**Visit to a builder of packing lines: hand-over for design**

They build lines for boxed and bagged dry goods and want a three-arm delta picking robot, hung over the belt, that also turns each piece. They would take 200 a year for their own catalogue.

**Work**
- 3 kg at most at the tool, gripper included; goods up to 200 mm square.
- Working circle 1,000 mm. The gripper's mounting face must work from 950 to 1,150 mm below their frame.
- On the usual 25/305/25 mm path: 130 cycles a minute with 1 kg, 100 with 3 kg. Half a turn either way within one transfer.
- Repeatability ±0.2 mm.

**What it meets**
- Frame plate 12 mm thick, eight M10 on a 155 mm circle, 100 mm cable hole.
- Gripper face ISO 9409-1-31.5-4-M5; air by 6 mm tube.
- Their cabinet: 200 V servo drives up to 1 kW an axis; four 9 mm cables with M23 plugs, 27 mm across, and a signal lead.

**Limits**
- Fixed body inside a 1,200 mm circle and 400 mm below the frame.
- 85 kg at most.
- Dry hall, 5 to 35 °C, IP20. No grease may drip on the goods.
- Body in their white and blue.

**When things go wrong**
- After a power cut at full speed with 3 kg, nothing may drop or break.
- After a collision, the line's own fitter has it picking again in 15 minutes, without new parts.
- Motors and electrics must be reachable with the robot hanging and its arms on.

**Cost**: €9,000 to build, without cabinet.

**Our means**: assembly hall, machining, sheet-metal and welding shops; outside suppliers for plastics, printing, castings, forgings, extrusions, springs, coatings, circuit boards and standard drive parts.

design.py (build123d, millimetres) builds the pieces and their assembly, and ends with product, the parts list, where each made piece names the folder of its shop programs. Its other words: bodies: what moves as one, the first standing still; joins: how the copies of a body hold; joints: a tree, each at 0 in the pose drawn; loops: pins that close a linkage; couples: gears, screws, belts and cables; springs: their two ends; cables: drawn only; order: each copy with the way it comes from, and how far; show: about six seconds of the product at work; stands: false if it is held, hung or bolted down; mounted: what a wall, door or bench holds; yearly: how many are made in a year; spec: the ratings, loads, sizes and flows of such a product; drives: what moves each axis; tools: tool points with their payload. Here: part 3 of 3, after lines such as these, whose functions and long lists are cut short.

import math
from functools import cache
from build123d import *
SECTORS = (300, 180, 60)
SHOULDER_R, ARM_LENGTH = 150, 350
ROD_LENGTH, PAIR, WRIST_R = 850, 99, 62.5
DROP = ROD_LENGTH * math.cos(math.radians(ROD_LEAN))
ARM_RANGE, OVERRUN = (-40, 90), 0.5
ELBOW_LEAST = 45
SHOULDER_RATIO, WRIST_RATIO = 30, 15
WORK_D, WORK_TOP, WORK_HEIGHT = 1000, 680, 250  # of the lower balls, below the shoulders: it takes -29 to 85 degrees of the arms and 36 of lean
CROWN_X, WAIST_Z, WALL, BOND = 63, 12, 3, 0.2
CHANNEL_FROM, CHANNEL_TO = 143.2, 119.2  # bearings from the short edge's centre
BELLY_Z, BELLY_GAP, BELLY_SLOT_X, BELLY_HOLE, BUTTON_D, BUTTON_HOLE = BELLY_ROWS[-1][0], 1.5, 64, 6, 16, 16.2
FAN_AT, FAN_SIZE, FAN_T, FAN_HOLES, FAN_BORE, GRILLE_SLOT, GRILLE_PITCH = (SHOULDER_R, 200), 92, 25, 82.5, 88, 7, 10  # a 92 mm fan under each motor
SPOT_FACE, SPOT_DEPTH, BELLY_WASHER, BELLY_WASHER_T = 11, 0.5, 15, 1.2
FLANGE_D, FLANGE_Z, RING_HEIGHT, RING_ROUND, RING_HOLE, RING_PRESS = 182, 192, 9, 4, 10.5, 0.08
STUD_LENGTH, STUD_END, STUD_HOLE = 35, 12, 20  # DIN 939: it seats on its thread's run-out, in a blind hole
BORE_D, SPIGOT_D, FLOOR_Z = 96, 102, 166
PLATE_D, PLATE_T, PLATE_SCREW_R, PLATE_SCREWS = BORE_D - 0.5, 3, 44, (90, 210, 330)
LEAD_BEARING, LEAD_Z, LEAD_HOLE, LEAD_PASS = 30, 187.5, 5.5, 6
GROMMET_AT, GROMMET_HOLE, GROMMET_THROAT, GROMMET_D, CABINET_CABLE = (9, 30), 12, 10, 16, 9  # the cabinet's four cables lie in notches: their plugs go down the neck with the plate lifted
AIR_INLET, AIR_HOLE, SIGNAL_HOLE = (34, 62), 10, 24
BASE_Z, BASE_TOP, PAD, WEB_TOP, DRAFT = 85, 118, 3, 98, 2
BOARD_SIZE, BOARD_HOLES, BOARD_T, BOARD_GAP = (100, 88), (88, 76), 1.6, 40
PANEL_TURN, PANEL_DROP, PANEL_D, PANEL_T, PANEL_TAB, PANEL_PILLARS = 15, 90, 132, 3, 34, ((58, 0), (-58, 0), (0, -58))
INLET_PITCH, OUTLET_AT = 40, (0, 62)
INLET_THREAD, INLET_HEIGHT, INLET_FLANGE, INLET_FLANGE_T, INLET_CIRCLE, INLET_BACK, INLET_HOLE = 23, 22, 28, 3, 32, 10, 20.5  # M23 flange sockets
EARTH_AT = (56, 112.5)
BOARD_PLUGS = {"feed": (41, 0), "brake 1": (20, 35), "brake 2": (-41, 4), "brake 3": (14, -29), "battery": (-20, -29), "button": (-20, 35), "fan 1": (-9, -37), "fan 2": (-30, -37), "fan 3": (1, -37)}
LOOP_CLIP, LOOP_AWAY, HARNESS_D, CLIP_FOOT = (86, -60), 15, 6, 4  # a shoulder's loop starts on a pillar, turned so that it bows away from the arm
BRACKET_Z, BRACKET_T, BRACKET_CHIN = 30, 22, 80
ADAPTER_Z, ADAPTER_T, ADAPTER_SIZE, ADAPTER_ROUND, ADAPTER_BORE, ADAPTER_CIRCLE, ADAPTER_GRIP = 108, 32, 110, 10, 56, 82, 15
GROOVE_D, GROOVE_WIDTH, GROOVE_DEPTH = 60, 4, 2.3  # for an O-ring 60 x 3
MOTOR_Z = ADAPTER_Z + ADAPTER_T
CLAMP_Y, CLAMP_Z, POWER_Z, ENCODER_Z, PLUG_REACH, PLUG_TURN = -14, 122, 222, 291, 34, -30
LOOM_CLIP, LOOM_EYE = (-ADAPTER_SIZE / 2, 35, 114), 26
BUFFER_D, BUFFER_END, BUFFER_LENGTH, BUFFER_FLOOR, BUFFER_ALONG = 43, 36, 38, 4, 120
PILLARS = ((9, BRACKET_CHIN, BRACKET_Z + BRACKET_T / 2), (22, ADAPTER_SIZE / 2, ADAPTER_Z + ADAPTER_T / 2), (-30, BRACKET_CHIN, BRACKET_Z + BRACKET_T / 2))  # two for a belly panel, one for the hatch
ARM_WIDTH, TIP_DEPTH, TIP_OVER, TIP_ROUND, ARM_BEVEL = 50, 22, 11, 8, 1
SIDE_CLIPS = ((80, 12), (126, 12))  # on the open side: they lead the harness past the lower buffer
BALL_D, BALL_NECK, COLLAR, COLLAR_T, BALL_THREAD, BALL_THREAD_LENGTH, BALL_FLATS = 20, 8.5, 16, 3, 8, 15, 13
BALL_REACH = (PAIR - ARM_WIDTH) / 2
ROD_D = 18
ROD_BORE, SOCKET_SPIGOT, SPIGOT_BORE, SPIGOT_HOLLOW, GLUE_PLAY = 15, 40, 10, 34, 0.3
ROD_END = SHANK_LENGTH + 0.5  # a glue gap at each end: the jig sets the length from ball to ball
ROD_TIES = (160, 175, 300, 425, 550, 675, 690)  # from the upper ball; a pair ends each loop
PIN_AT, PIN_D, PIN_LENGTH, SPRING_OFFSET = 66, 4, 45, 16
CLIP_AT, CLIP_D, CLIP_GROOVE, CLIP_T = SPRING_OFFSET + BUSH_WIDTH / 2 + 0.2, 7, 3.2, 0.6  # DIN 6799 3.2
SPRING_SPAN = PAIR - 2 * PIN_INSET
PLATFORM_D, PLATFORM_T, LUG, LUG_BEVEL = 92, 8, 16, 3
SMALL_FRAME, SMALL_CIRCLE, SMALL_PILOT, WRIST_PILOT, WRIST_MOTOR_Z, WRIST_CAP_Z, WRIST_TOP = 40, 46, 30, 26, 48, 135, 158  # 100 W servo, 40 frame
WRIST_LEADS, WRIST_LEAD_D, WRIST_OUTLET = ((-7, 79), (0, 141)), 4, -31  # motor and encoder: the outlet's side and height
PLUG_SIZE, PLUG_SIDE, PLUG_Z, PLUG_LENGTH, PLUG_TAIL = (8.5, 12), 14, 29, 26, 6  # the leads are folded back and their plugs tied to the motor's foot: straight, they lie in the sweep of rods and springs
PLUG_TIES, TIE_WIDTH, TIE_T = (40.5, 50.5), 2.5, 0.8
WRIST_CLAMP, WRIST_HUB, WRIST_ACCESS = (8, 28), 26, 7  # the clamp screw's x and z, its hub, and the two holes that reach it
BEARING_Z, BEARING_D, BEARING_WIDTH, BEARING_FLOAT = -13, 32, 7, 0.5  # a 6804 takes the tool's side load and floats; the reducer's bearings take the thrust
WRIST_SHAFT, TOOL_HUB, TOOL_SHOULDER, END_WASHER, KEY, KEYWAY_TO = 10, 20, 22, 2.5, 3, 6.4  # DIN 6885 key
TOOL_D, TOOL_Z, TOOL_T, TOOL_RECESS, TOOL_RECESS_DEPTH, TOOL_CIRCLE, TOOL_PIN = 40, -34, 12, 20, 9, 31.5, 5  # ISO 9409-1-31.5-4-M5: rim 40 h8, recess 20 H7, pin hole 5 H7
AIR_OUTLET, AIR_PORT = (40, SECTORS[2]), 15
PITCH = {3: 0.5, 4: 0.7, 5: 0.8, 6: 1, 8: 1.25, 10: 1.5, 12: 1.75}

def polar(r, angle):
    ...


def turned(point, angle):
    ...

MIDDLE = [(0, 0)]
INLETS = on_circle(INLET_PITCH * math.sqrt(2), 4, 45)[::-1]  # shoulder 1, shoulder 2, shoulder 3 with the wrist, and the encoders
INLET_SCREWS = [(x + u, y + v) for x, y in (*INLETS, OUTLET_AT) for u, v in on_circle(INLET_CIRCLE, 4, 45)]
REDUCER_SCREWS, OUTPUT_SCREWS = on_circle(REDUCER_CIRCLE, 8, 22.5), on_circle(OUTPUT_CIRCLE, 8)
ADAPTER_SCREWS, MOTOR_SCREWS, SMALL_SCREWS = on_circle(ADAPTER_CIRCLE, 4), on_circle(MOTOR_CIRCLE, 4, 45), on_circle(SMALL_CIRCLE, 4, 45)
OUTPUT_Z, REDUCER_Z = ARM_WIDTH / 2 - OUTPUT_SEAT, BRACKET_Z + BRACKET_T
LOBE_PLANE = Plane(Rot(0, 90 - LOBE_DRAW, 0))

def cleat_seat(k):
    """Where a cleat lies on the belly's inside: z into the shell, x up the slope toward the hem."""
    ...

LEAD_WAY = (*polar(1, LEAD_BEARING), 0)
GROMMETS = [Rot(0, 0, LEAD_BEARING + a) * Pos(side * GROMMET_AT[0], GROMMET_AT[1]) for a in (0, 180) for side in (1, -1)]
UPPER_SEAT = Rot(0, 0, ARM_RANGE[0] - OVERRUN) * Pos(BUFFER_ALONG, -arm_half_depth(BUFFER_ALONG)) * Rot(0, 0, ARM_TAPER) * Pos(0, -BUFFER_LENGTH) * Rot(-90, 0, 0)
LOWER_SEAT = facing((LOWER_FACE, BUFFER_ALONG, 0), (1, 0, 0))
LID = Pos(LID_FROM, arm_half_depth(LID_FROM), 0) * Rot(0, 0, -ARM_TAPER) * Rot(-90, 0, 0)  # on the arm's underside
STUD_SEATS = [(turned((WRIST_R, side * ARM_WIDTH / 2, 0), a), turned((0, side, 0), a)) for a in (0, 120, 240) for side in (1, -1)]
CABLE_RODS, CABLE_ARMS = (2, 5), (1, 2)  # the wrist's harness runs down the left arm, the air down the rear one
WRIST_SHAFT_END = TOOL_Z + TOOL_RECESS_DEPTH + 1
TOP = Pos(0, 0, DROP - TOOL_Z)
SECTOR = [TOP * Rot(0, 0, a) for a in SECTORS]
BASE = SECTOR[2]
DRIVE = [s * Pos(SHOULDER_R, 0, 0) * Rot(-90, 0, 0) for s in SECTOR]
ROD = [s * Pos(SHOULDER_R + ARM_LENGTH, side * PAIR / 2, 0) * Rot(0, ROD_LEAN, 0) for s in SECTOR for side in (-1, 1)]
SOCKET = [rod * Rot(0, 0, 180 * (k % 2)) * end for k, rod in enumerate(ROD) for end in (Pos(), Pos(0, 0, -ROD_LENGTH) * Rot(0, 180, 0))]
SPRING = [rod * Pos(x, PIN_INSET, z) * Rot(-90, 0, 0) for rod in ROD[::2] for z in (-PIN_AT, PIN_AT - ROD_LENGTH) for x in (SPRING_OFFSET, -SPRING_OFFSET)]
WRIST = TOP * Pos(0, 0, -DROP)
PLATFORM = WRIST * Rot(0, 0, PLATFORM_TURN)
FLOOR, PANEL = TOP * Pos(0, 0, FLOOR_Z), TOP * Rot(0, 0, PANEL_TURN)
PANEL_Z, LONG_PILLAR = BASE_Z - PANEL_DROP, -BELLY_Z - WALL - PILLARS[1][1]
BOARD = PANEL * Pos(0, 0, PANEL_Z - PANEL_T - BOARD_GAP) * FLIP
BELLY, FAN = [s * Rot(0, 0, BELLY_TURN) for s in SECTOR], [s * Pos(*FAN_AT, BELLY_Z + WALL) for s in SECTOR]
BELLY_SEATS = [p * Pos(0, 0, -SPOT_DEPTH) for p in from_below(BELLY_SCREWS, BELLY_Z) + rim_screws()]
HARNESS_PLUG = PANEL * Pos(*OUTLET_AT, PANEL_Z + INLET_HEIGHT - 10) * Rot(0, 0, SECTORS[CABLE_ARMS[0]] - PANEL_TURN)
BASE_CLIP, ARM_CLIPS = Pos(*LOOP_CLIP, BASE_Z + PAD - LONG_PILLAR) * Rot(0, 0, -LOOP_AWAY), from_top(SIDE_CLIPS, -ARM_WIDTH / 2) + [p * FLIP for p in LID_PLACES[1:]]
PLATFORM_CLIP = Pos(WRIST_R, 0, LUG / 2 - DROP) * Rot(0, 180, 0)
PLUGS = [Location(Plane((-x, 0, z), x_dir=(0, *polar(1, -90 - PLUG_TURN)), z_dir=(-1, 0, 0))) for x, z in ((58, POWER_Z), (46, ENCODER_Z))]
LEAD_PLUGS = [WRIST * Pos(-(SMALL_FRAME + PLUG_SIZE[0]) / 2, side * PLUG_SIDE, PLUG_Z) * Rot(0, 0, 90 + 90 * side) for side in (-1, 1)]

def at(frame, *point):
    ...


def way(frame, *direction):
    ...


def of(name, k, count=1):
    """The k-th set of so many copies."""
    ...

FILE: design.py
def thread(d, start, end, male=False, pitch=None):
    return {"male": male, "d": d, "pitch": pitch or PITCH[d], "from": list(start), "to": list(end)}


def tapped(d, points, z0, z1):
    return [thread(d, (x, y, z0), (x, y, z1)) for x, y in points]


def made(name, material, finish, **more):
    return {name: {"folder": name.lower().replace(" ", "_"), "material": material, "finish": finish, **more}}


def bought(name, what, finish=None, grams=None, **more):
    return {name: {"bought": what, **({"finish": finish} if finish else {}), **({"grams": grams} if grams else {}), **more}}


def pillar(name, d, length, grams):
    return bought(name, f"hexagon spacer M{d} x {length:g}, male and female", "zinc steel", grams, material="steel", threads=[thread(d, (0, 0, 0), (0, 0, 1.6 * d), True), thread(d, (0, 0, -length), (0, 0, 2.4 * d - length))])


def panel_socket(name, what, grams, **more):
    return bought(name, f"M23 flange socket, {what}", "nickel", grams, material="zinc", **more)


BLUE, BLUE_PAINT, DARK = "#3a9cff plastic", "#3a9cff paint", "#26272b plastic"
SERVO = "AC servo motor 1 kW 200 V 3.18 Nm 3000 rpm, 100 frame, with 24 V 8 Nm brake, and absolute encoder with overheat alarm"
REDUCER = f"planetary reducer {SHOULDER_RATIO}:1, two stages, 90 frame, backlash under 1 arcmin, flange output on tapered rollers: 150 Nm rated; 270 Nm, 3.1 kN and 260 Nm of tilt at peak, and twice these in an emergency stop"
SMALL_SERVO = "AC servo motor 100 W 200 V 0.32 Nm 3000 rpm, 40 frame, with absolute encoder and high-flex leads"
SMALL_REDUCER = f"planetary reducer {WRIST_RATIO}:1, 40 frame, backlash under 8 arcmin, 10 mm shaft, 18 Nm rated"
SIGNAL = "eight-way signal connector 30 V 5 A: 40 mm panel socket and screwed side-entry hood"
TUBE = f"carbon fibre tube {ROD_D} x {ROD_BORE} x {ROD_LENGTH - 2 * ROD_END:g}, roll-wrapped with hoop plies, 130 GPa"
pieces = {
    **made("Base", "cast iron", "#1f62c8 paint"), **made("Neck", "steel C45", BLUE_PAINT), **made("Flange ring", "stainless steel 304", "chrome"),
    **made("Connector plate", "mild steel S235", "#1f62c8 paint"), **made("Socket panel", "mild steel S235", "zinc steel"), **made("Brake board", "FR4", "green plastic"),
    **made("Lobe", "ABS", "white plastic", inside="dark grey plastic"), **made("Channel", "ABS", "#1f74ff plastic"), **made("Nose", "ABS", "#1f74ff plastic"), **made("Top cover", "ABS", BLUE),
    **made("Belly", "ABS", "white plastic", inside="dark grey plastic"), **made("Near post", "PA12", "dark grey plastic"), **made("Far post", "PA12", "dark grey plastic"),
    **made("Near cleat", "PA12", "dark grey plastic"), **made("Far cleat", "PA12", "dark grey plastic"), **made("Hatch", "ABS", "white plastic"),
    **made("Upper stop", "structural steel S355", "blackened steel"), **made("Lower stop", "structural steel S355", "blackened steel"), **made("Arm lid", "aluminium 6061-T6", "black paint"),
    **made("Bracket", "aluminium 6061-T6", "#1f62c8 paint"), **made("Motor adapter", "aluminium 6061-T6", "black paint"),
    **made("Upper arm", "aluminium 7075-T6", "black paint", threads=[thread(BALL_THREAD, (ARM_LENGTH, 0, s * ARM_WIDTH / 2), (ARM_LENGTH, 0, s * 6)) for s in (1, -1)]),
    **made("Ball stud", "stainless steel 420", "chrome", threads=[thread(BALL_THREAD, (0, 0, -BALL_REACH - 3), (0, 0, -BALL_REACH - BALL_THREAD_LENGTH), True)]),
    **made("Socket", "aluminium 6061-T6", "aluminium"), **made("Liner", "acetal (POM)", "white plastic"), **made("Spring bush", "acetal (POM)", "white plastic"),
    **made("Spring", "stainless steel 304", "stainless steel"),
    **made("Platform", "aluminium 6061-T6", "aluminium", threads=[thread(BALL_THREAD, p, Vector(p) - Vector(n) * (BALL_THREAD_LENGTH + 2)) for p, n in STUD_SEATS]),
    **made("Bearing housing", "aluminium 6061-T6", "aluminium"), **made("Tool flange", "stainless steel 303", "stainless steel"),

    **bought("Motor housing", SERVO, DARK, 1250, material="aluminium", threads=[thread(23, (-68, 0, POWER_Z), (-58, 0, POWER_Z), True, 1)]),
    **bought("Motor stator", SERVO, "copper", 1500, material="steel"), **bought("Motor rotor", SERVO, "steel", 1000, material="steel"), **bought("Motor bearing", SERVO, "steel", 105, material="steel"),
    **bought("Motor brake", SERVO, "zinc steel", 600, material="steel"), **bought("Motor encoder", SERVO, "green plastic", 70, material="PBT-GF30"),
    **bought("Encoder cover", SERVO, DARK, 80, material="PBT-GF30", threads=[thread(17, (-56, 0, ENCODER_Z), (-46, 0, ENCODER_Z), True, 1)]),
    **bought("Reducer housing", REDUCER, "blackened steel", 1750, material="steel", threads=tapped(5, ADAPTER_SCREWS, ADAPTER_Z, ADAPTER_Z - 13)),
    **bought("Reducer output", REDUCER, "steel", 1400, material="steel", threads=tapped(6, OUTPUT_SCREWS, OUTPUT_Z, OUTPUT_Z + 13)),
    **bought("Reducer input", REDUCER, "blackened steel", 270, material="steel", threads=[thread(6, (-0.75, CLAMP_Y, CLAMP_Z), (-17, CLAMP_Y, CLAMP_Z))]),
    **bought("Output bearing", REDUCER, "steel", 105, material="steel"), **bought("Input bearing", REDUCER, "steel", 26, material="steel"), **bought("Output seal", REDUCER, "black rubber", 15, material="rubber NBR"),
    **bought("Wrist motor", SMALL_SERVO, DARK, 350, material="aluminium"), **bought("Wrist rotor", SMALL_SERVO, "steel", 110, material="steel"),

    **bought("Motor lead plug", "latched eight-way plug and receptacle with strain-relief tails, 3 mm pitch, 250 V 5 A, keyed for the motor", "white plastic", 4, material="PA6"),
    **bought("Encoder lead plug", "latched eight-way plug and receptacle with strain-relief tails, 3 mm pitch, 250 V 5 A, keyed for the encoder", "white plastic", 4, material="PA6"),
    **bought("Plug tie", f"cable tie {TIE_WIDTH} x 200", "black plastic", 0.5, material="PA6", flexible=True),
    **bought("Rod tie", f"cable tie {TIE_WIDTH} x 100", "black plastic", 0.3, material="PA6", flexible=True),
    **panel_socket("Harness coupling", "hybrid: 4 poles and earth 630 V, 4 signal poles and 4 shielded data poles, keyed", 45,
                   threads=[thread(INLET_THREAD, (0, 0, INLET_HEIGHT), (0, 0, INLET_HEIGHT - 12), True, 1)]),
    **bought("Harness plug", "M23 angled hybrid plug: 4 poles and earth 630 V, 4 signal poles and 4 shielded data poles, keyed", "nickel", 90, material="zinc", threads=[thread(INLET_THREAD, (0, 0, 0), (0, 0, 10), False, 1)]),
    **bought("Harness clamp", f"screw-in strain-relief clamp {HARNESS_D} mm, ribbed and latched, steel stud M5", "black plastic", 2, material="PA6", threads=[thread(5, (0, 0, 0), (0, 0, 8), True)]),
    **bought("Fan", f"fan {FAN_SIZE} x {FAN_SIZE} x {FAN_T}, 24 V 3.6 W, 100 m3/h, with a keyed plug", "black plastic", 100, material="PBT-GF30"),
    **bought("Wrist reducer", SMALL_REDUCER, DARK, 190, material="steel", threads=tapped(4, SMALL_SCREWS, PLATFORM_T / 2, PLATFORM_T / 2 + 8) + tapped(4, SMALL_SCREWS, WRIST_MOTOR_Z, WRIST_MOTOR_Z - 10)),
    **bought("Wrist output", SMALL_REDUCER, "steel", 70, material="steel", threads=tapped(4, MIDDLE, WRIST_SHAFT_END, WRIST_SHAFT_END + 11)),
    **bought("Wrist input", SMALL_REDUCER, "steel", 30, material="steel", threads=[thread(3, (WRIST_CLAMP[0], 0.5, WRIST_CLAMP[1]), (WRIST_CLAMP[0], 10, WRIST_CLAMP[1]))]),
    **bought("Rod", TUBE, DARK, 85, material="carbon fibre"),
    **bought("Signal connector", SIGNAL, DARK, 35, material="PBT-GF30"), **bought("Signal socket", SIGNAL, DARK, 35, material="PBT-GF30"),
    **bought("Signal plug", "eight-way keyed plug 30 V 5 A, with a ribbed push-in tail", "white plastic", 3, material="PA6"),
    **panel_socket("Power socket", "5 poles and earth, 630 V 28 A, key A", 45), **panel_socket("Second power socket", "5 poles and earth, 630 V 28 A, key B", 45),
    **panel_socket("Mixed socket", "3 poles and earth 630 V 28 A with 4 poles 250 V 7 A, keyed", 45), **panel_socket("Encoder socket", "17 signal poles, 125 V 7 A, keyed", 40),
    **bought("Grommet", f"slit slide-in grommet {CABINET_CABLE} x {GROMMET_HOLE} x {PLATE_T}", "#1f62c8 plastic", 0.7, material="TPE"),
    **bought("Power plug", "M23 angled power and brake plug 630 V 28 A, keyed", "nickel", 90, material="zinc", threads=[thread(23, (0, 0, 0), (0, 0, 10), False, 1)]),
    **bought("Encoder plug", "M17 angled encoder plug, keyed", "nickel", 45, material="zinc", threads=[thread(17, (0, 0, 0), (0, 0, 10), False, 1)]),
    **bought("Air inlet", "push-in bulkhead union 6 mm, M10 x 1", "#1f62c8 plastic", 12, material="brass", threads=[thread(AIR_HOLE, (0, 0, 0), (0, 0, -14), True, 1)]),
    **bought("Air outlet", "push-in swivel elbow 6 mm, M5", "nickel", 6, material="brass", threads=[thread(5, (0, 0, 0), (0, 0, -4), True)]),
    **bought("Release button", "push button switch 16 mm, 24 V 5 A, momentary", "stainless steel", 18, material="stainless steel", threads=[thread(BUTTON_D, (0, 0, 0), (0, 0, 14), True, 1)]),
    **bought("Button nut", "panel nut M16 x 1", "nickel", 3, material="brass", threads=[thread(BUTTON_D, (0, 0, 0), (0, 0, 3), False, 1)]),
    **bought("Buffer", f"profile damper {BUFFER_D} x {BUFFER_LENGTH} for an M8 screw, polyester elastomer, degressive, 82 J in 18 mm at 6.2 kN", "black rubber", 38, material="TPE"),
    **bought("Belly washer", f"large washer ISO 7093 5.3 x {BELLY_WASHER} x {BELLY_WASHER_T}", "stainless steel", 1.5, material="stainless steel"),
    **bought("Spring pin", f"hinge pin {PIN_D} m6 x {PIN_LENGTH}, grooved at both ends for DIN 6799", "stainless steel", 4.4, material="stainless steel"),
    **bought("Earth washer", "serrated lock washer DIN 6798 A 5.3", "zinc steel", 0.3, material="steel"),
    **bought("Loom clip", f"screw-in cable clip {LOOM_EYE} mm, M5", "black plastic", 3, material="PA6", threads=[thread(5, (0, 0, 0), (0, 0, 8), True)]),
    **bought("Arm clip", f"screw-in cable clamp {HARNESS_D} mm, latched, M5", "black plastic", 1, material="PA6", threads=[thread(5, (0, 0, 0), (0, 0, 8), True)]),
    **bought("Earth lug", "ring terminal M5, 1.5 mm2", "tin", 2, material="copper"), **bought("Key", "parallel key DIN 6885 3 x 3 x 16", "steel", 1, material="steel"),
    **bought("Tool seal", f"shaft seal {TOOL_SHOULDER} x {BEARING_D} x 7 NBR", "black rubber", 5, material="rubber NBR"), **bought("End washer", f"countersunk shaft end washer 14 x 4.5 x {END_WASHER}", "zinc steel", 3, material="steel"),
    **pillar("Board pillar", 3, BOARD_GAP, 8), **pillar("Short pillar", 5, -BELLY_Z - WALL - PILLARS[0][1], 14), **pillar("Long pillar", 5, LONG_PILLAR, 21),
    **pillar("Base pillar", 5, BASE_Z - BELLY_Z - WALL, 82), **pillar("Panel pillar", 5, PANEL_DROP, 38),
    **bought("Stud", f"stud bolt DIN 939 M10 x {STUD_LENGTH}, class 10.9", "chrome", 26, material="steel", threads=[thread(10, (0, 0, z0), (0, 0, z1), True) for z0, z1 in ((0, -26), (2 - STUD_LENGTH, -STUD_LENGTH - STUD_END))]),
    **bought("E-clip", f"DIN6799 {CLIP_GROOVE}", "stainless steel", flexible=True), **bought("O-ring", f"ORING {GROOVE_D}x3", material="rubber NBR"),
    **bought("Connector screw", "ISO4762 M3x25", "blackened steel"), **bought("Wrist motor screw", "ISO4762 M4x12", "blackened steel"),
    # Cap screws are class 12.9. They, the studs, the ball studs (12 Nm), the end screw, the pillars and the access plugs go in with medium thread locker; the M10 screws take 60 Nm, the buffers' 4 Nm.
    # The screws of belly, hatch and fans, which bear on ABS, have a nylon patch or a lock nut instead and take 0.6 Nm.
    **{name: {"bought": what} for what, names in {
        "ISO4762 M10x70": ("Stop screw",), "ISO4762 M10x60": ("Long bracket screw",), "ISO4762 M8x16": ("Buffer screw",), "ISO4762 M3x8": ("Inlet screw",),
        "ISO7380 M4x35": ("Fan screw",), "ISO7089 M4": ("Fan washer",), "ISO10511 M4": ("Fan nut",), "ISO7380 M5x8": ("Lid screw",),
        "ISO4762 M10x50": ("Neck screw", "Bracket screw"), "ISO4762 M8x25": ("Motor screw",), "ISO4762 M6x30": ("Arm screw",), "ISO4762 M6x20": ("Clamp screw",), "ISO4762 M5x25": ("Adapter screw",),
        "ISO4762 M5x20": ("Reducer screw", "Post screw"), "ISO4762 M5x10": ("Earth screw", "Panel screw"), "ISO10642 M4x12": ("End screw",), "ISO7380 M5x12": ("Belly screw", "Hatch screw"),
        "ISO7380 M4x10": ("Plate screw",), "ISO7380 M3x6": ("Board screw",), "ISO4026 M12x12": ("Access plug",), "ISO4762 M3x10": ("Wrist clamp screw", "Housing screw"), "ISO2338 8x24": ("Neck dowel", "Bracket dowel"),
        "ISO4762 M4x10": ("Wrist reducer screw",), "ISO7089 M5": ("Post washer",), "ISO2338 5x16": ("Arm dowel",), "INSERT M5x8": ("Insert",), "BEARING 6804": ("Tool bearing outer", "Tool bearing inner")}.items() for name in names},
}

ROD_NAMES = of("Rod", 0, 6)
ROD_BODIES = [f"rod {k // 2 + 1}{'ab'[k % 2]}" for k in range(6)]
MOTOR_PARTS = lambda k: [*(f"{n}-{k + 1}" for n in ("Motor housing", "Motor stator", "Motor rotor", "Motor brake", "Motor encoder", "Encoder cover")), *of("Motor bearing", k, 2)]
REDUCER_PARTS = lambda k: [*(f"{n}-{k + 1}" for n in ("Reducer housing", "Reducer output", "Reducer input", "Output seal", "Input bearing")), *of("Output bearing", k, 2)]
WRIST_MOTOR_PARTS = ["Wrist motor-1", "Wrist rotor-1"]
LEAD_PLUG_NAMES = ["Motor lead plug-1", "Encoder lead plug-1"]
arm_clips = lambda k: of("Arm clip", CABLE_ARMS.index(k), len(ARM_CLIPS)) if k in CABLE_ARMS else []
side_clips = lambda k: arm_clips(k)[:len(SIDE_CLIPS)]
lid_screws = lambda k: [f"Lid screw-{k + 1}", *(arm_clips(k)[len(SIDE_CLIPS):] or of("Lid screw", 1, 3))]
rod_ties = lambda k: of("Rod tie", CABLE_RODS.index(k), len(ROD_TIES)) if k in CABLE_RODS else []

# Duty on the 25 / 305 / 25 path, as the shoulders' rms torque in the middle of the workspace and low at its edge:
#   160 cycles a minute with 0.1 kg take 69 and 86 Nm, 150 with 1 kg 72 and 91 Nm (148 keep to the rated 90), 120 with 3 kg 61 and 78 Nm; no peak passes 150 Nm, and a rod carries up to 530 N.
# The drives lose up to 390 W. A fan blows 55 m3 an hour at each motor and the air leaves by the arms' slots: it warms by 7 K, and the motors by 33 K more.
bodies = {"base": ["Base-1"]}
joints, loops, couples, drives, joins = [], [], [], [], []
for k, d in enumerate(DRIVE):
    n = k + 1
    bodies[f"arm {n}"] = [f"Upper arm-{n}", f"Reducer output-{n}", f"Arm dowel-{n}", *of("Arm screw", k, 8), *of("Ball stud", k, 2), f"Arm lid-{n}", *lid_screws(k), *side_clips(k)]
    bodies[f"rotor {n}"] = [f"Motor rotor-{n}", f"Reducer input-{n}", f"Clamp screw-{n}"]
    joints += [{"name": f"shoulder {n}", "type": "hinge", "on": "base", "moves": f"arm {n}", "at": at(d, 0, 0, BRACKET_Z), "axis": way(d, 0, 0, 1), "range": ARM_RANGE},
               {"name": f"rotor {n}", "type": "hinge", "on": "base", "moves": f"rotor {n}", "at": at(d, 0, 0, MOTOR_Z), "axis": way(d, 0, 0, 1)}]
    couples.append({"follows": f"rotor {n}", "drive": f"shoulder {n}", "ratio": SHOULDER_RATIO, "between": [f"Reducer input-{n}", f"Reducer output-{n}"], "unit": True})
    drives.append({"joint": f"shoulder {n}", "by": [f"Motor stator-{n}", f"Motor rotor-{n}"], "rated": 90, "peak": 268, "speed": 600, "brake": True})
    joins += [[f"Reducer input-{n}", f"Motor rotor-{n}", "clamp"], [f"Arm dowel-{n}", f"Upper arm-{n}", "press"], *([p, f"Bracket-{n}", "press"] for p in of("Bracket dowel", k, 2)),
              [f"Arm lid-{n}", f"Upper arm-{n}", "glue"],
              *([f"{p}-{n}", f"Lobe-{m}", "glue"] for p in ("Channel", "Nose") for m in (n, (k - 1) % 3 + 1)), [f"Channel-{n}", "Top cover-1", "glue"]]
    for post, insert in zip(("Near post", "Far post", "Near cleat", "Far cleat"), of("Insert", k, 4)):
        joins += [[f"{post}-{n}", f"Lobe-{n}", "glue"], [insert, f"{post}-{n}", "press"]]  # the knurled insert is melted in
for k, frame in enumerate(ROD):
    bodies[ROD_BODIES[k]] = [ROD_NAMES[k], *of("Socket", k, 2), *of("Liner", k, 2), *of("Spring pin", k, 2), *of("Spring bush", k, 4), *of("E-clip", k, 4), *rod_ties(k),
                             *([] if k % 2 else of("Spring", k // 2, 4))]  # a spring belongs to both rods of its pair
    joins += [[tie, ROD_NAMES[k], "tie"] for tie in rod_ties(k)]
    joints.append({"name": f"elbow {ROD_BODIES[k][4:]}", "type": "ball", "on": f"arm {k // 2 + 1}", "moves": ROD_BODIES[k], "at": at(frame, 0, 0, 0), "axis": way(frame, 0, 1, 0),
                   "range": {"tilt": [-40, 40], "lean": [-40, 40], "turn": [-90, 90]}})
    if k:
        loops.append({"type": "ball", "between": [ROD_BODIES[k], "platform"], "at": at(frame, 0, 0, -ROD_LENGTH), "axis": way(frame, 0, 1, 0)})
for k in range(12):
    joins += [[f"Socket-{k + 1}", ROD_NAMES[k // 2], "glue"], [f"Liner-{k + 1}", f"Socket-{k + 1}", "press"], [f"Spring pin-{k + 1}", f"Socket-{k + 1}", "press"], *([c, f"Spring pin-{k + 1}", "snap"] for c in of("E-clip", k, 2))]
joins += [[tie, held, "tie"] for tie, flange in zip(of("Plug tie", 0, 2), ("Wrist reducer-1", "Wrist motor-1")) for held in (flange, *LEAD_PLUG_NAMES)]
joins += [[grommet, "Connector plate-1", "snap"] for grommet in of("Grommet", 0, 4)]
bodies["platform"] = ["Platform-1", *of("Ball stud", 1, 6), "Wrist reducer-1", "Wrist motor-1", *of("Wrist motor screw", 0, 4), *of("Wrist reducer screw", 0, 4), "Bearing housing-1", *of("Housing screw", 0, 4),
                      "Tool bearing outer-1", "Tool seal-1", "Air outlet-1", *of("Harness clamp", 1, 2), *LEAD_PLUG_NAMES, *of("Plug tie", 0, 2)]
bodies["tool"] = ["Tool flange-1", "Wrist output-1", "Key-1", "Tool bearing inner-1", "End washer-1", "End screw-1"]
bodies["wrist rotor"] = ["Wrist rotor-1", "Wrist input-1", "Wrist clamp screw-1"]
joints += [{"name": "lower ball", "type": "ball", "on": ROD_BODIES[0], "moves": "platform", "at": at(ROD[0], 0, 0, -ROD_LENGTH), "axis": way(ROD[0], 0, 1, 0), "range": {"tilt": [-40, 40], "lean": [-40, 40], "turn": [-50, 50]}},
           {"name": "wrist", "type": "hinge", "on": "platform", "moves": "tool", "at": at(WRIST, 0, 0, BEARING_Z), "axis": [0, 0, 1], "range": [-180, 180]},
           {"name": "wrist rotor", "type": "hinge", "on": "platform", "moves": "wrist rotor", "at": at(WRIST, 0, 0, WRIST_MOTOR_Z), "axis": [0, 0, 1]}]
couples.append({"follows": "wrist rotor", "drive": "wrist", "ratio": WRIST_RATIO, "between": ["Wrist input-1", "Wrist output-1"], "unit": True})
drives.append({"joint": "wrist", "by": ["Wrist motor-1", "Wrist rotor-1"], "rated": 4.5, "peak": 13, "speed": 1200})
joins += [["Neck dowel-1", "Neck-1", "press"], ["Flange ring-1", "Neck-1", "press"], ["Signal plug-1", "Flange ring-1", "press"], ["Wrist input-1", "Wrist rotor-1", "clamp"],
          ["Tool seal-1", "Bearing housing-1", "press"], ["Tool bearing inner-1", "Tool flange-1", "press"]]
springs = [{"copy": f"Spring-{k + 1}", "from": [ROD_BODIES[k // 4 * 2], at(p, 0, 0, 0)], "to": [ROD_BODIES[k // 4 * 2 + 1], at(p, 0, 0, SPRING_SPAN)]} for k, p in enumerate(SPRING)]


def put(copies, direction=None, travel=0):
    return {"put": [copies] if isinstance(copies, str) else copies, **({"from": direction, "travel": travel} if direction else {})}


def aside(name, steps, direction, travel):
    return [{"group": name, "steps": steps}, put(f"@{name}", direction, travel)]


ABOVE, BELOW = [0, 0, 1], [0, 0, -1]
# The ring slides down over the studs, which clock it before it meets its seat.
order = [put("Base-1"), *aside("neck", [put("Neck-1"), put("Neck dowel-1", BELOW, 20), put(of("Stud", 0, 8), ABOVE, 20), put("Flange ring-1", ABOVE, 40)], ABOVE, 30), put(of("Neck screw", 0, 8), BELOW, 60)]
for k, d in enumerate(DRIVE):
    n, back, front, out, inward = k + 1, way(d, 0, 0, 1), way(d, 0, 0, -1), way(d, 1, 0, 0), way(d, -1, 0, 0)
    upper, lower = ([put(f"Buffer-{2 * k + j}", way(d * seat, 0, 0, 1), 10), put(f"Buffer screw-{2 * k + j}", way(d * seat, 0, 0, 1), 55)] for j, seat in ((1, UPPER_SEAT), (2, LOWER_SEAT)))
    order += [*aside(f"bracket {n}", [put(f"Bracket-{n}"), put(of("Bracket dowel", k, 2), ABOVE, 20), put(f"Lower stop-{n}", front, 10), put(of("Stop screw", k, 2), front, 75), *lower], BELOW, 30),
              put(of("Bracket screw", k, 2), ABOVE, 60), *aside(f"upper stop {n}", [put(f"Upper stop-{n}"), *upper], ABOVE, 50), put(of("Long bracket screw", k, 2), ABOVE, 75),
              put(REDUCER_PARTS(k), back, 40), put(of("Reducer screw", k, 8), back, 28), put(f"Motor adapter-{n}", back, 30), put(of("Adapter screw", k, 4), back, 45), put(f"O-ring-{n}", back, 12),
              put(MOTOR_PARTS(k), back, 65), put(of("Motor screw", k, 4), back, 32), put(f"Clamp screw-{n}", out, 75), put(f"Access plug-{n}", out, 20),
              *aside(f"arm {n}", [put(f"Upper arm-{n}"), put(f"Arm dowel-{n}", back, 20), put(f"Ball stud-{2 * k + 1}", back, 22), put(f"Ball stud-{2 * k + 2}", front, 22),
                                  put(f"Arm lid-{n}", way(d * LID, 0, 0, 1), 10), put(lid_screws(k), way(d * LID, 0, 0, 1), 14), *(put(clip, front, 14) for clip in side_clips(k))], front, 25),
              put(of("Arm screw", k, 8), front, 65)]
order += [put([f"Power plug-{k + 1}", f"Encoder plug-{k + 1}", f"Loom clip-{k + 1}"], way(d, -1, 0, 0), 16) for k, d in enumerate(DRIVE)]
# The sockets and the board are screwed to their panel on the bench; the loom's contacts click into the sockets from behind.
sockets = [put("Socket panel-1"), put(["Power socket-1", "Second power socket-1", "Mixed socket-1", "Encoder socket-1", "Harness coupling-1"], ABOVE, 14), put(of("Inlet screw", 0, len(INLET_SCREWS)), ABOVE, 30),
           put("Harness plug-1", ABOVE, 16), put(of("Board pillar", 0, 4), BELOW, 12), put("Brake board-1", BELOW, 10), put(of("Board screw", 0, 4), BELOW, 12)]
order += [put("Earth washer-1", BELOW, 10), put("Earth lug-1", BELOW, 10), put("Earth screw-1", BELOW, 16), put([*of("Panel pillar", 0, 3), "Long pillar-4", "Long pillar-5"], BELOW, 14),
          put(of("Harness clamp", 0, 2), BELOW, 14), *aside("sockets", sockets, BELOW, 210), put(of("Panel screw", 0, 3), BELOW, 16)]
# The hood's ten skins are bonded in a nest that holds them by their outsides; a gap-filling acrylic takes up what the sheets vary. The neck centres it while its posts' glue sets.
hood = [put("Top cover-1"), put(of("Channel", 0, 3), BELOW, 20), *(put(f"Nose-{k + 1}", way(s, *polar(1, CHANNEL_TO - 90), 0), 25) for k, s in enumerate(SECTOR)),
        *(put(f"Lobe-{k + 1}", way(s, *LOBE_PLANE.z_dir), 40) for k, s in enumerate(SECTOR))]
posts = [step for k in range(3) for name, insert in zip(("Near post", "Far post"), of("Insert", k, 4)) for step in aside(f"{name} {k + 1}", [put(f"{name}-{k + 1}"), put(insert, BELOW, 14)], ABOVE, 10)]
# A belly panel, laid in the nest, holds the cleats while their glue sets.
for k, s in enumerate(SECTOR):
    for j, (name, insert) in enumerate(zip(("Near cleat", "Far cleat"), of("Insert", k, 4)[2:])):
        hood += [{"group": f"{name} {k + 1}", "steps": [put(f"{name}-{k + 1}"), put(insert, way(s * cleat_seat(j), 0, 0, -1), 14)]},
                 {"put": [f"@{name} {k + 1}"], "path": [[50 * v for v in way(s, -1, 0, 0)], [0, 0, -80]]}]
# The signal lead's contacts click into its plug once it is through the ring.
panel = [put("Connector plate-1"), put("Air inlet-1", ABOVE, 24), *(put(f"Grommet-{k + 1}", way(p, 0, 1, 0), 28) for k, p in enumerate(GROMMETS)), put(["Signal socket-1", "Signal connector-1"], ABOVE, 24),
         put(of("Connector screw", 0, 4), ABOVE, 30)]
order += [*aside("panel", panel, ABOVE, 50), put(of("Plate screw", 0, 3), ABOVE, 40), *posts, put(of("Post washer", 0, 6), BELOW, 6), put(of("Post screw", 0, 6), BELOW, 28), *aside("hood", hood, ABOVE, 320),
          put("Signal plug-1", LEAD_WAY, 12), put(of("Short pillar", 0, 6) + of("Long pillar", 0, 3) + of("Base pillar", 0, 3), BELOW, 14)]
# The tool flange is pressed into its bearing on the bench, with a sleeve on the inner ring through the housing's open top. The three then slide on and off the reducer's shaft as one.
cartridge = [put("Bearing housing-1"), put(["Tool bearing outer-1", "Tool bearing inner-1"], BELOW, 22), put("Tool seal-1", BELOW, 12), put("Tool flange-1", BELOW, 32)]
wrist = [put("Platform-1"), *(put(f"Ball stud-{k + 7}", way(PLATFORM, *normal), 20) for k, (_, normal) in enumerate(STUD_SEATS)), put("Air outlet-1", ABOVE, 10), put(of("Harness clamp", 1, 2), ABOVE, 14),
         put(["Wrist reducer-1", "Wrist output-1", "Wrist input-1"], ABOVE, 40), put(of("Wrist reducer screw", 0, 4), BELOW, 18), put("Key-1", [1, 0, 0], 3),
         *aside("cartridge", cartridge, BELOW, 30), put("End washer-1", BELOW, 14), put("End screw-1", BELOW, 24), put(of("Housing screw", 0, 4), BELOW, 38), put(WRIST_MOTOR_PARTS, ABOVE, 32),
         *({"put": [screw], "path": [[0, 0, 13], [x / 2, y / 2, 0]]} for screw, (x, y) in zip(of("Wrist motor screw", 0, 4), SMALL_SCREWS)), put("Wrist clamp screw-1", [0, -1, 0], 30),
         put(LEAD_PLUG_NAMES, [-1, 0, 0], 6), {"put": of("Plug tie", 0, 2), "in_place": "tied"}]


def put_rod(k):
    steps = [put(ROD_NAMES[k])]
    for j in (2 * k, 2 * k + 1):
        s = SOCKET[j]
        steps += [put(f"Socket-{j + 1}", way(s, 0, 0, 1), SOCKET_SPIGOT + 5), put(f"Liner-{j + 1}", way(s, 0, 1, 0), 20), put(f"Spring pin-{j + 1}", way(s, 1, 0, 0), 36),
                  put(f"Spring bush-{2 * j + 1}", way(s, 1, 0, 0), 18), put(f"Spring bush-{2 * j + 2}", way(s, -1, 0, 0), 18), put(of("E-clip", j, 2), way(s, 0, 0, -1), 7)]
    return aside(ROD_BODIES[k], steps, way(SOCKET[2 * k], 0, -1, 0), 20)


def hook_springs(k):
    return {"put": of("Spring", k, 4), "in_place": "opened"}


order += [*put_rod(2), *aside("wrist", wrist, way(ROD[2], 0, 1, 0), 20), *put_rod(3), hook_springs(1), *put_rod(4), *put_rod(5), hook_springs(2), *put_rod(0), *put_rod(1), hook_springs(0),
          {"put": of("Rod tie", 0, 2 * len(ROD_TIES)), "in_place": "tied"}]
# The linkage stays together for service. The hatch opens on the cell, the fuses and the fans' plugs, and hangs on its button's lead; each belly panel draws out between two forearms and bares a drive.
# The wrist's harness unplugs at both ends. The fixed loom comes down with the socket panel, and the hood lifts off only with the robot down from its ceiling.
for k, b in enumerate(BELLY):
    order += [{"group": f"belly {k + 1}", "steps": [put(f"Belly-{k + 1}"), put(f"Fan-{k + 1}", ABOVE, 60), put(of("Fan washer", k, 4), BELOW, 6), put(of("Fan screw", k, 4), BELOW, 40), put(of("Fan nut", k, 4), ABOVE, 12)]},
              {"put": [f"@belly {k + 1}"], "path": [[0, 0, -15], [500 * v for v in way(b, 1, 0, 0)]]},
              *(put(copy, way(b * seat, 0, 0, 1), 18) for name in ("Belly washer", "Belly screw") for copy, seat in zip(of(name, k, len(BELLY_SEATS)), BELLY_SEATS))]
order += [*aside("hatch", [put("Hatch-1"), put("Release button-1", BELOW, 30), put("Button nut-1", ABOVE, 28)], BELOW, 150), put(of("Belly washer", len(BELLY_SEATS), 3), BELOW, 60),
          put(of("Hatch screw", 0, 3), BELOW, 60)]


def heading(body, frame, point, direction):
    return [[body, at(frame, *point), way(frame, *direction)]]


def run(body, frame, r, *corners):
    """A cable laid from corner to corner, with bends of radius r."""
    corners = [Vector(c) for c in corners]
    ways = [(b - a).normalized() for a, b in zip(corners, corners[1:])]
    points = [(corners[0], ways[0])]
    for corner, u, v in zip(corners[1:], ways, ways[1:]):
        half = math.radians(u.get_angle(v)) / 2
        points += [(corner - u * (r * math.tan(half)), u), (corner + (v - u).normalized() * (r / math.cos(half) - r), u + v), (corner + v * (r * math.tan(half)), v)]
    points.append((corners[-1], ways[-1]))
    return [step for k, (p, u) in enumerate(points) if not k or (p - points[k - 1][0]).length > 0.5 for step in heading(body, frame, p, u)]


def cable(d, finish, *parts):
    return {"d": d, "finish": finish, "through": [point for part in parts for point in part]}


def seen_from(frame, place):
    return (frame.inverse() * place).position


def behind(socket, x, y, z, frame=PANEL):
    """From a contact at a socket's back, straight down to the level z."""
    start = seen_from(frame, PANEL * Pos(socket[0] + x, socket[1] + y, PANEL_Z - INLET_BACK))
    return start, (start.X, start.Y, z)


def under_board(name, z, frame=PANEL):
    """From a plug of the board, straight down to the level z."""
    start = seen_from(frame, BOARD * Pos(*BOARD_PLUGS[name], PLUG_HEIGHT))
    return start, (start.X, start.Y, z)


def loom(k, r, start, turn_at, x, z):
    """Out from under the panel and through a drive's clip, so far off the middle of its eye."""
    return run("base", SECTOR[k], r, *start, (LOOM_X + x, turn_at, LOOM_Z + z), (LOOM_X + x, LOOM_CLIP[2] + 6, LOOM_Z + z))


def to_motor(k, plug, offset=0):
    return heading("base", DRIVE[k] * PLUGS[plug], (PLUG_REACH, 0, 24 + offset), (-1, 0, 0))


def clamped(body, clip):
    return [point for along in (-5, 5) for point in heading(body, clip, (along, 0, -CLIP_FOOT - HARNESS_D / 2), (1, 0, 0))]


def down_arm(k):
    """From the base along the arm and down the outside of a rod to the platform. Each joint has a loose loop between two clamps, which bends no tighter than R30:
    170 long at the shoulder, where they stand 145 apart at most, 222 at the elbow (188) and 220 at the platform (182)."""
    j = CABLE_RODS[CABLE_ARMS.index(k)]
    arm, hand, on_rod = f"arm {k + 1}", -1 if j % 2 else 1, (ROD_D + HARNESS_D) / 2
    clips = [clamped(arm, DRIVE[k] * clip) for clip in ARM_CLIPS]
    by_rod = [((64, 0, -55), (0.5, 0.15 * hand, -1)), ((on_rod, 0, 2 - ROD_TIES[0]), BELOW), ((on_rod, 0, -2 - ROD_TIES[-1]), BELOW), ((73, 11 * hand, 64 - ROD_LENGTH), (-0.3, 0.4 * hand, -1))]
    return [clamped("base", SECTOR[k] * BASE_CLIP), heading("base", SECTOR[k], (149, -83, -1), (1, 0.15, -0.9)),
            *clips[:2], heading(arm, DRIVE[k], (160, 25, -24), (1, 0.3, 0.7)), *clips[2:], *(heading(ROD_BODIES[j], ROD[j], *point) for point in by_rod), clamped("platform", SECTOR[k] * PLATFORM_CLIP)]


def fan_lead(k):
    """From the board down to the hatch, and along the belly's floor between two arms."""
    x, y, floor = FAN_AT[0] - FAN_SIZE / 2, FAN_AT[1] - FAN_SIZE / 2 + 16, BELLY_Z + WALL + 3
    return cable(2.5, BLACK, run("base", SECTOR[k], 12, *under_board(f"fan {k + 1}", floor + 16, SECTOR[k]), (35, 70, floor), (x - 24, y, floor), (x, y, floor)))


def wrist_lead(k, leaves, *fold):
    """From the wrist motor back along its side to a plug; both ends ride on the platform, so it never flexes."""
    return cable(WRIST_LEAD_D, BLACK, *(heading("platform", WRIST, *point) for point in (((WRIST_OUTLET, *WRIST_LEADS[k]), leaves), *fold)), heading("platform", LEAD_PLUGS[k], (0, 0, PLUG_LENGTH + PLUG_TAIL), BELOW))


# Electrics and cable runs
#   Controller, servo drives and supplies stand in a cabinet of their own, behind a 16 A breaker. The drives guard the motors against overload; the cabinet's stop button cuts them and drops the brakes.
#   200 V three-phase from the drives: 6.6 A rated and 20 A for 3 s to each shoulder motor (4 x 1 mm2), 0.9 and 2.8 A to the wrist motor (4 x 0.25 mm2).
#   Shoulders 1 and 2 come by a power socket each; shoulder 3 by the mixed socket's large poles and the wrist by its small ones. All sockets differ in key or insert, so their plugs can't be swapped.
#   Each motor's fourth core earths its frame. The base has an earth wire of its own, from the mixed socket to a screw on a bare pad.
#   The wrist's power and encoder go on from a coupling on the panel in one high-flex harness of ten cores: three phases and earth, 5 V and 0 V, the data pair and the cell's pair.
#   It is sheathed over an earthed braid as far as its clamp on the platform: a chafed core meets the braid and trips the drive before it reaches a rod or a spring.
#   24 V 4 A and the three drives' brake outputs come by the signal plug and connector to the brake board. It passes each output to its brake (0.8 A); the release button, fused at 3.15 A, frees all three.
#   A diode and a 33 V suppressor in series lie across each brake, so that its current dies in about 25 ms. The three fans (0.15 A each) run on the same 24 V, fused at 1 A.
#   5 V 0.4 A and a data pair from each drive come by the encoder socket, four poles to an encoder. The board's 3.6 V cell, behind a fuse, a resistor and a diode, joins them there and keeps their turns;
#   its return is a net of its own, apart from the brakes' 0 V. Six cores go on to each of the four encoders; the wrist's take the coupling's four signal poles and two of its data poles.
#   Air or vacuum from the cell's valve goes through a 6 mm tube to the platform; the tool takes it from the M5 port under the outlet.
LOOM_X, LOOM_Z, PLUG_HEIGHT, HOOD_BACK = SHOULDER_R + LOOM_CLIP[0] - CLIP_FOOT - LOOM_EYE / 2, -LOOM_CLIP[1], BOARD_T + 6, FLOOR_Z - 10
LAYER, BLACK, ORANGE, GREEN = 7, "black rubber", "orange plastic", "green plastic"  # under the panel the thin leads cross a layer above the power cables, the encoders' a layer below
TUBE_CORNER, HARNESS_END = seen_from(PANEL, SECTOR[CABLE_ARMS[1]] * Pos(-50, 0, -CLIP_FOOT - HARNESS_D / 2) * BASE_CLIP), SECTOR[CABLE_ARMS[0]] * PLATFORM_CLIP * Pos(7, 0, -CLIP_FOOT - HARNESS_D / 2)
cables = [cable(5, BLACK, *(heading("base", TOP * Rot(0, 0, LEAD_BEARING), (r, 0, LEAD_Z), (1, 0, 0)) for r in (SMALL_FRAME / 2 + 11, FLANGE_D / 2 - 6)))]
for k, (turn_at, contact) in enumerate(((98, (3, -5)), (64, (-5, -3)), (85, (1, 4)))):
    s = SECTOR[k]
    cables += [cable(6.5, ORANGE, loom(k, 20, behind(INLETS[k], 0, 0, LOOM_Z, s), turn_at, 0, 0), to_motor(k, 0)),
               cable(5, GREEN, loom(k, 20, behind(INLETS[3], *contact, LOOM_Z - LAYER, s), turn_at + 2, 4, -LAYER), heading("base", s, (LOOM_X + 6, POWER_Z - 20, LOOM_Z - 3), (0, 1, 0.1)), to_motor(k, 1)),
               cable(4, BLACK, loom(k, 13, under_board(f"brake {k + 1}", -75, s), 104, -6, -LAYER), to_motor(k, 0, 6))]
cables += [
    cable(5, BLACK, run("base", PANEL, 17, *under_board("feed", -74), (78, 12, -74), (78, 12, 64), (0, 0, 64), (0, 0, HOOD_BACK))),
    cable(3, BLACK, run("base", PANEL, 10, *under_board("battery", -66), (-20, 54, -66), (34, 54, -50), (34, 54, LOOM_Z + LAYER), *behind(INLETS[3], 6, 1, LOOM_Z + LAYER)[::-1])),
    cable(3, BLACK, run("base", PANEL, 10, *under_board("button", -96), (35, -45, -99), (40, -10, -99), (-26, -17, -96), (-36, -50, -88), (5, -56, -78), (0, 0, -72), (0, 0, BELLY_Z + 24))),  # a loop that lets the hatch down by 200
    *(fan_lead(k) for k in range(3)),
    cable(3, "yellow plastic", run("base", BASE, 10, *behind(INLETS[2], -6, 0, LOOM_Z + LAYER, BASE), *((*polar(EARTH_AT[0] + r, EARTH_AT[1]), z) for r, z in ((28, LOOM_Z + LAYER), (28, BASE_Z - 2.6), (16, BASE_Z - 2.6))))),
    *(cable(4, BLACK, run("base", PANEL, 12.5, *behind(inlet, -5 * side, 3, LOOM_Z + LAYER), *behind(OUTLET_AT, 3 * side, 0, LOOM_Z + LAYER)[::-1])) for inlet, side in zip(INLETS[2:], (-1, 1))),
    cable(HARNESS_D, BLACK, heading("base", HARNESS_PLUG, (PLUG_REACH, 0, 24), (1, 0, 0)), *down_arm(CABLE_ARMS[0]), heading("platform", HARNESS_END, (0, 0, 0), (1, 0, 0))),
    *(cable(3, BLACK, heading("platform", HARNESS_END, (0, -1.5 * side, 0), (1, 0, 0)), heading("platform", WRIST, (-35, 8 * side, 11), (1, 0.55 * side, 0)), heading("platform", plug, (0, 0, -PLUG_TAIL), ABOVE))
      for plug, side in zip(LEAD_PLUGS, (-1, 1))),
    wrist_lead(0, (-1, 0, 0), ((-43.5, -7, 91.5), ABOVE), ((-34, -15.5, 104), (1, -0.9, 0)), ((-24.5, -24, 91.5), BELOW)),
    wrist_lead(1, (-1, 0, -0.6), ((-37.5, 0, 129.5), BELOW), ((-35, 13, 103), (0.35, 0.3, -1)), ((-25, PLUG_SIDE, 76), (0.1, 0, -1))),
    cable(HARNESS_D, "black plastic", heading("base", TOP, (*polar(*AIR_INLET), FLOOR_Z - 14), BELOW),
          run("base", PANEL, 21, (0, 7, BASE_Z), (0, 7, TUBE_CORNER.Z), TUBE_CORNER, TUBE_CORNER + polar(14, SECTORS[CABLE_ARMS[1]] - PANEL_TURN)), *down_arm(CABLE_ARMS[1]),
          heading("platform", SECTOR[CABLE_ARMS[1]] * PLATFORM_CLIP, (WRIST_R - AIR_OUTLET[0] - AIR_PORT, 0, -CLIP_FOOT - HARNESS_D / 2), (1, 0, 0)))]


def reach(x, y, depth):
    """The shoulder angles that bring the platform's centre to a point so far below the shoulders."""
    angles = {}
    for k, a in enumerate(SECTORS):
        u, v = turned((x, y), -a)
        u += WRIST_R - SHOULDER_R
        rod = math.sqrt(ROD_LENGTH ** 2 - v * v)
        assert math.degrees(math.acos((ARM_LENGTH ** 2 + rod ** 2 - u * u - depth ** 2) / (2 * ARM_LENGTH * rod))) >= ELBOW_LEAST, "the rods would meet the shell"
        angles[f"shoulder {k + 1}"] = round(math.degrees(math.atan2(depth, u) - math.acos((u * u + v * v + depth ** 2 + ARM_LENGTH ** 2 - ROD_LENGTH ** 2) / (2 * ARM_LENGTH * math.hypot(u, depth)))))
    return angles


PICK, CARRY, OUT = WORK_TOP + WORK_HEIGHT / 2, WORK_TOP + 30, 0.85 * WORK_D / 2
STATIONS = ((200, 0), (15, 180), (280, -90), (100, 90))  # bearing, and the tool's turn
CYCLE = [(*polar(OUT, bearing), depth, turn) for bearing, turn in STATIONS for depth in (CARRY, PICK, CARRY)] + [(0, 0, DROP, 0)]

product = {
    "name": "Four-axis delta picking robot", "yearly": 200, "pieces": pieces, "bodies": bodies, "joins": joins, "joints": joints, "loops": loops, "couples": couples, "drives": drives,
    "springs": springs, "cables": cables, "order": order, "stands": False, "mounted": ["Flange ring-1", *of("Stud", 0, 8)],
    "tools": [{"on": "Tool flange-1", "at": at(WRIST, 0, 0, TOOL_Z), "payload_kg": 3}],
    "show": [{"move": {**reach(x, y, depth), "wrist": turn}, "seconds": 0.5} for x, y, depth, turn in CYCLE],
    "spec": {"grams": 75000, "volts": 200, "watts": 3100, "ip": 20, "mates": [["Tool flange-1", f"PCD {TOOL_CIRCLE}"]],
             "loads": [{"on": "Tool flange-1", "newtons": 125, "way": BELOW}]},  # 3 kg, lifted at 32 m/s2
}
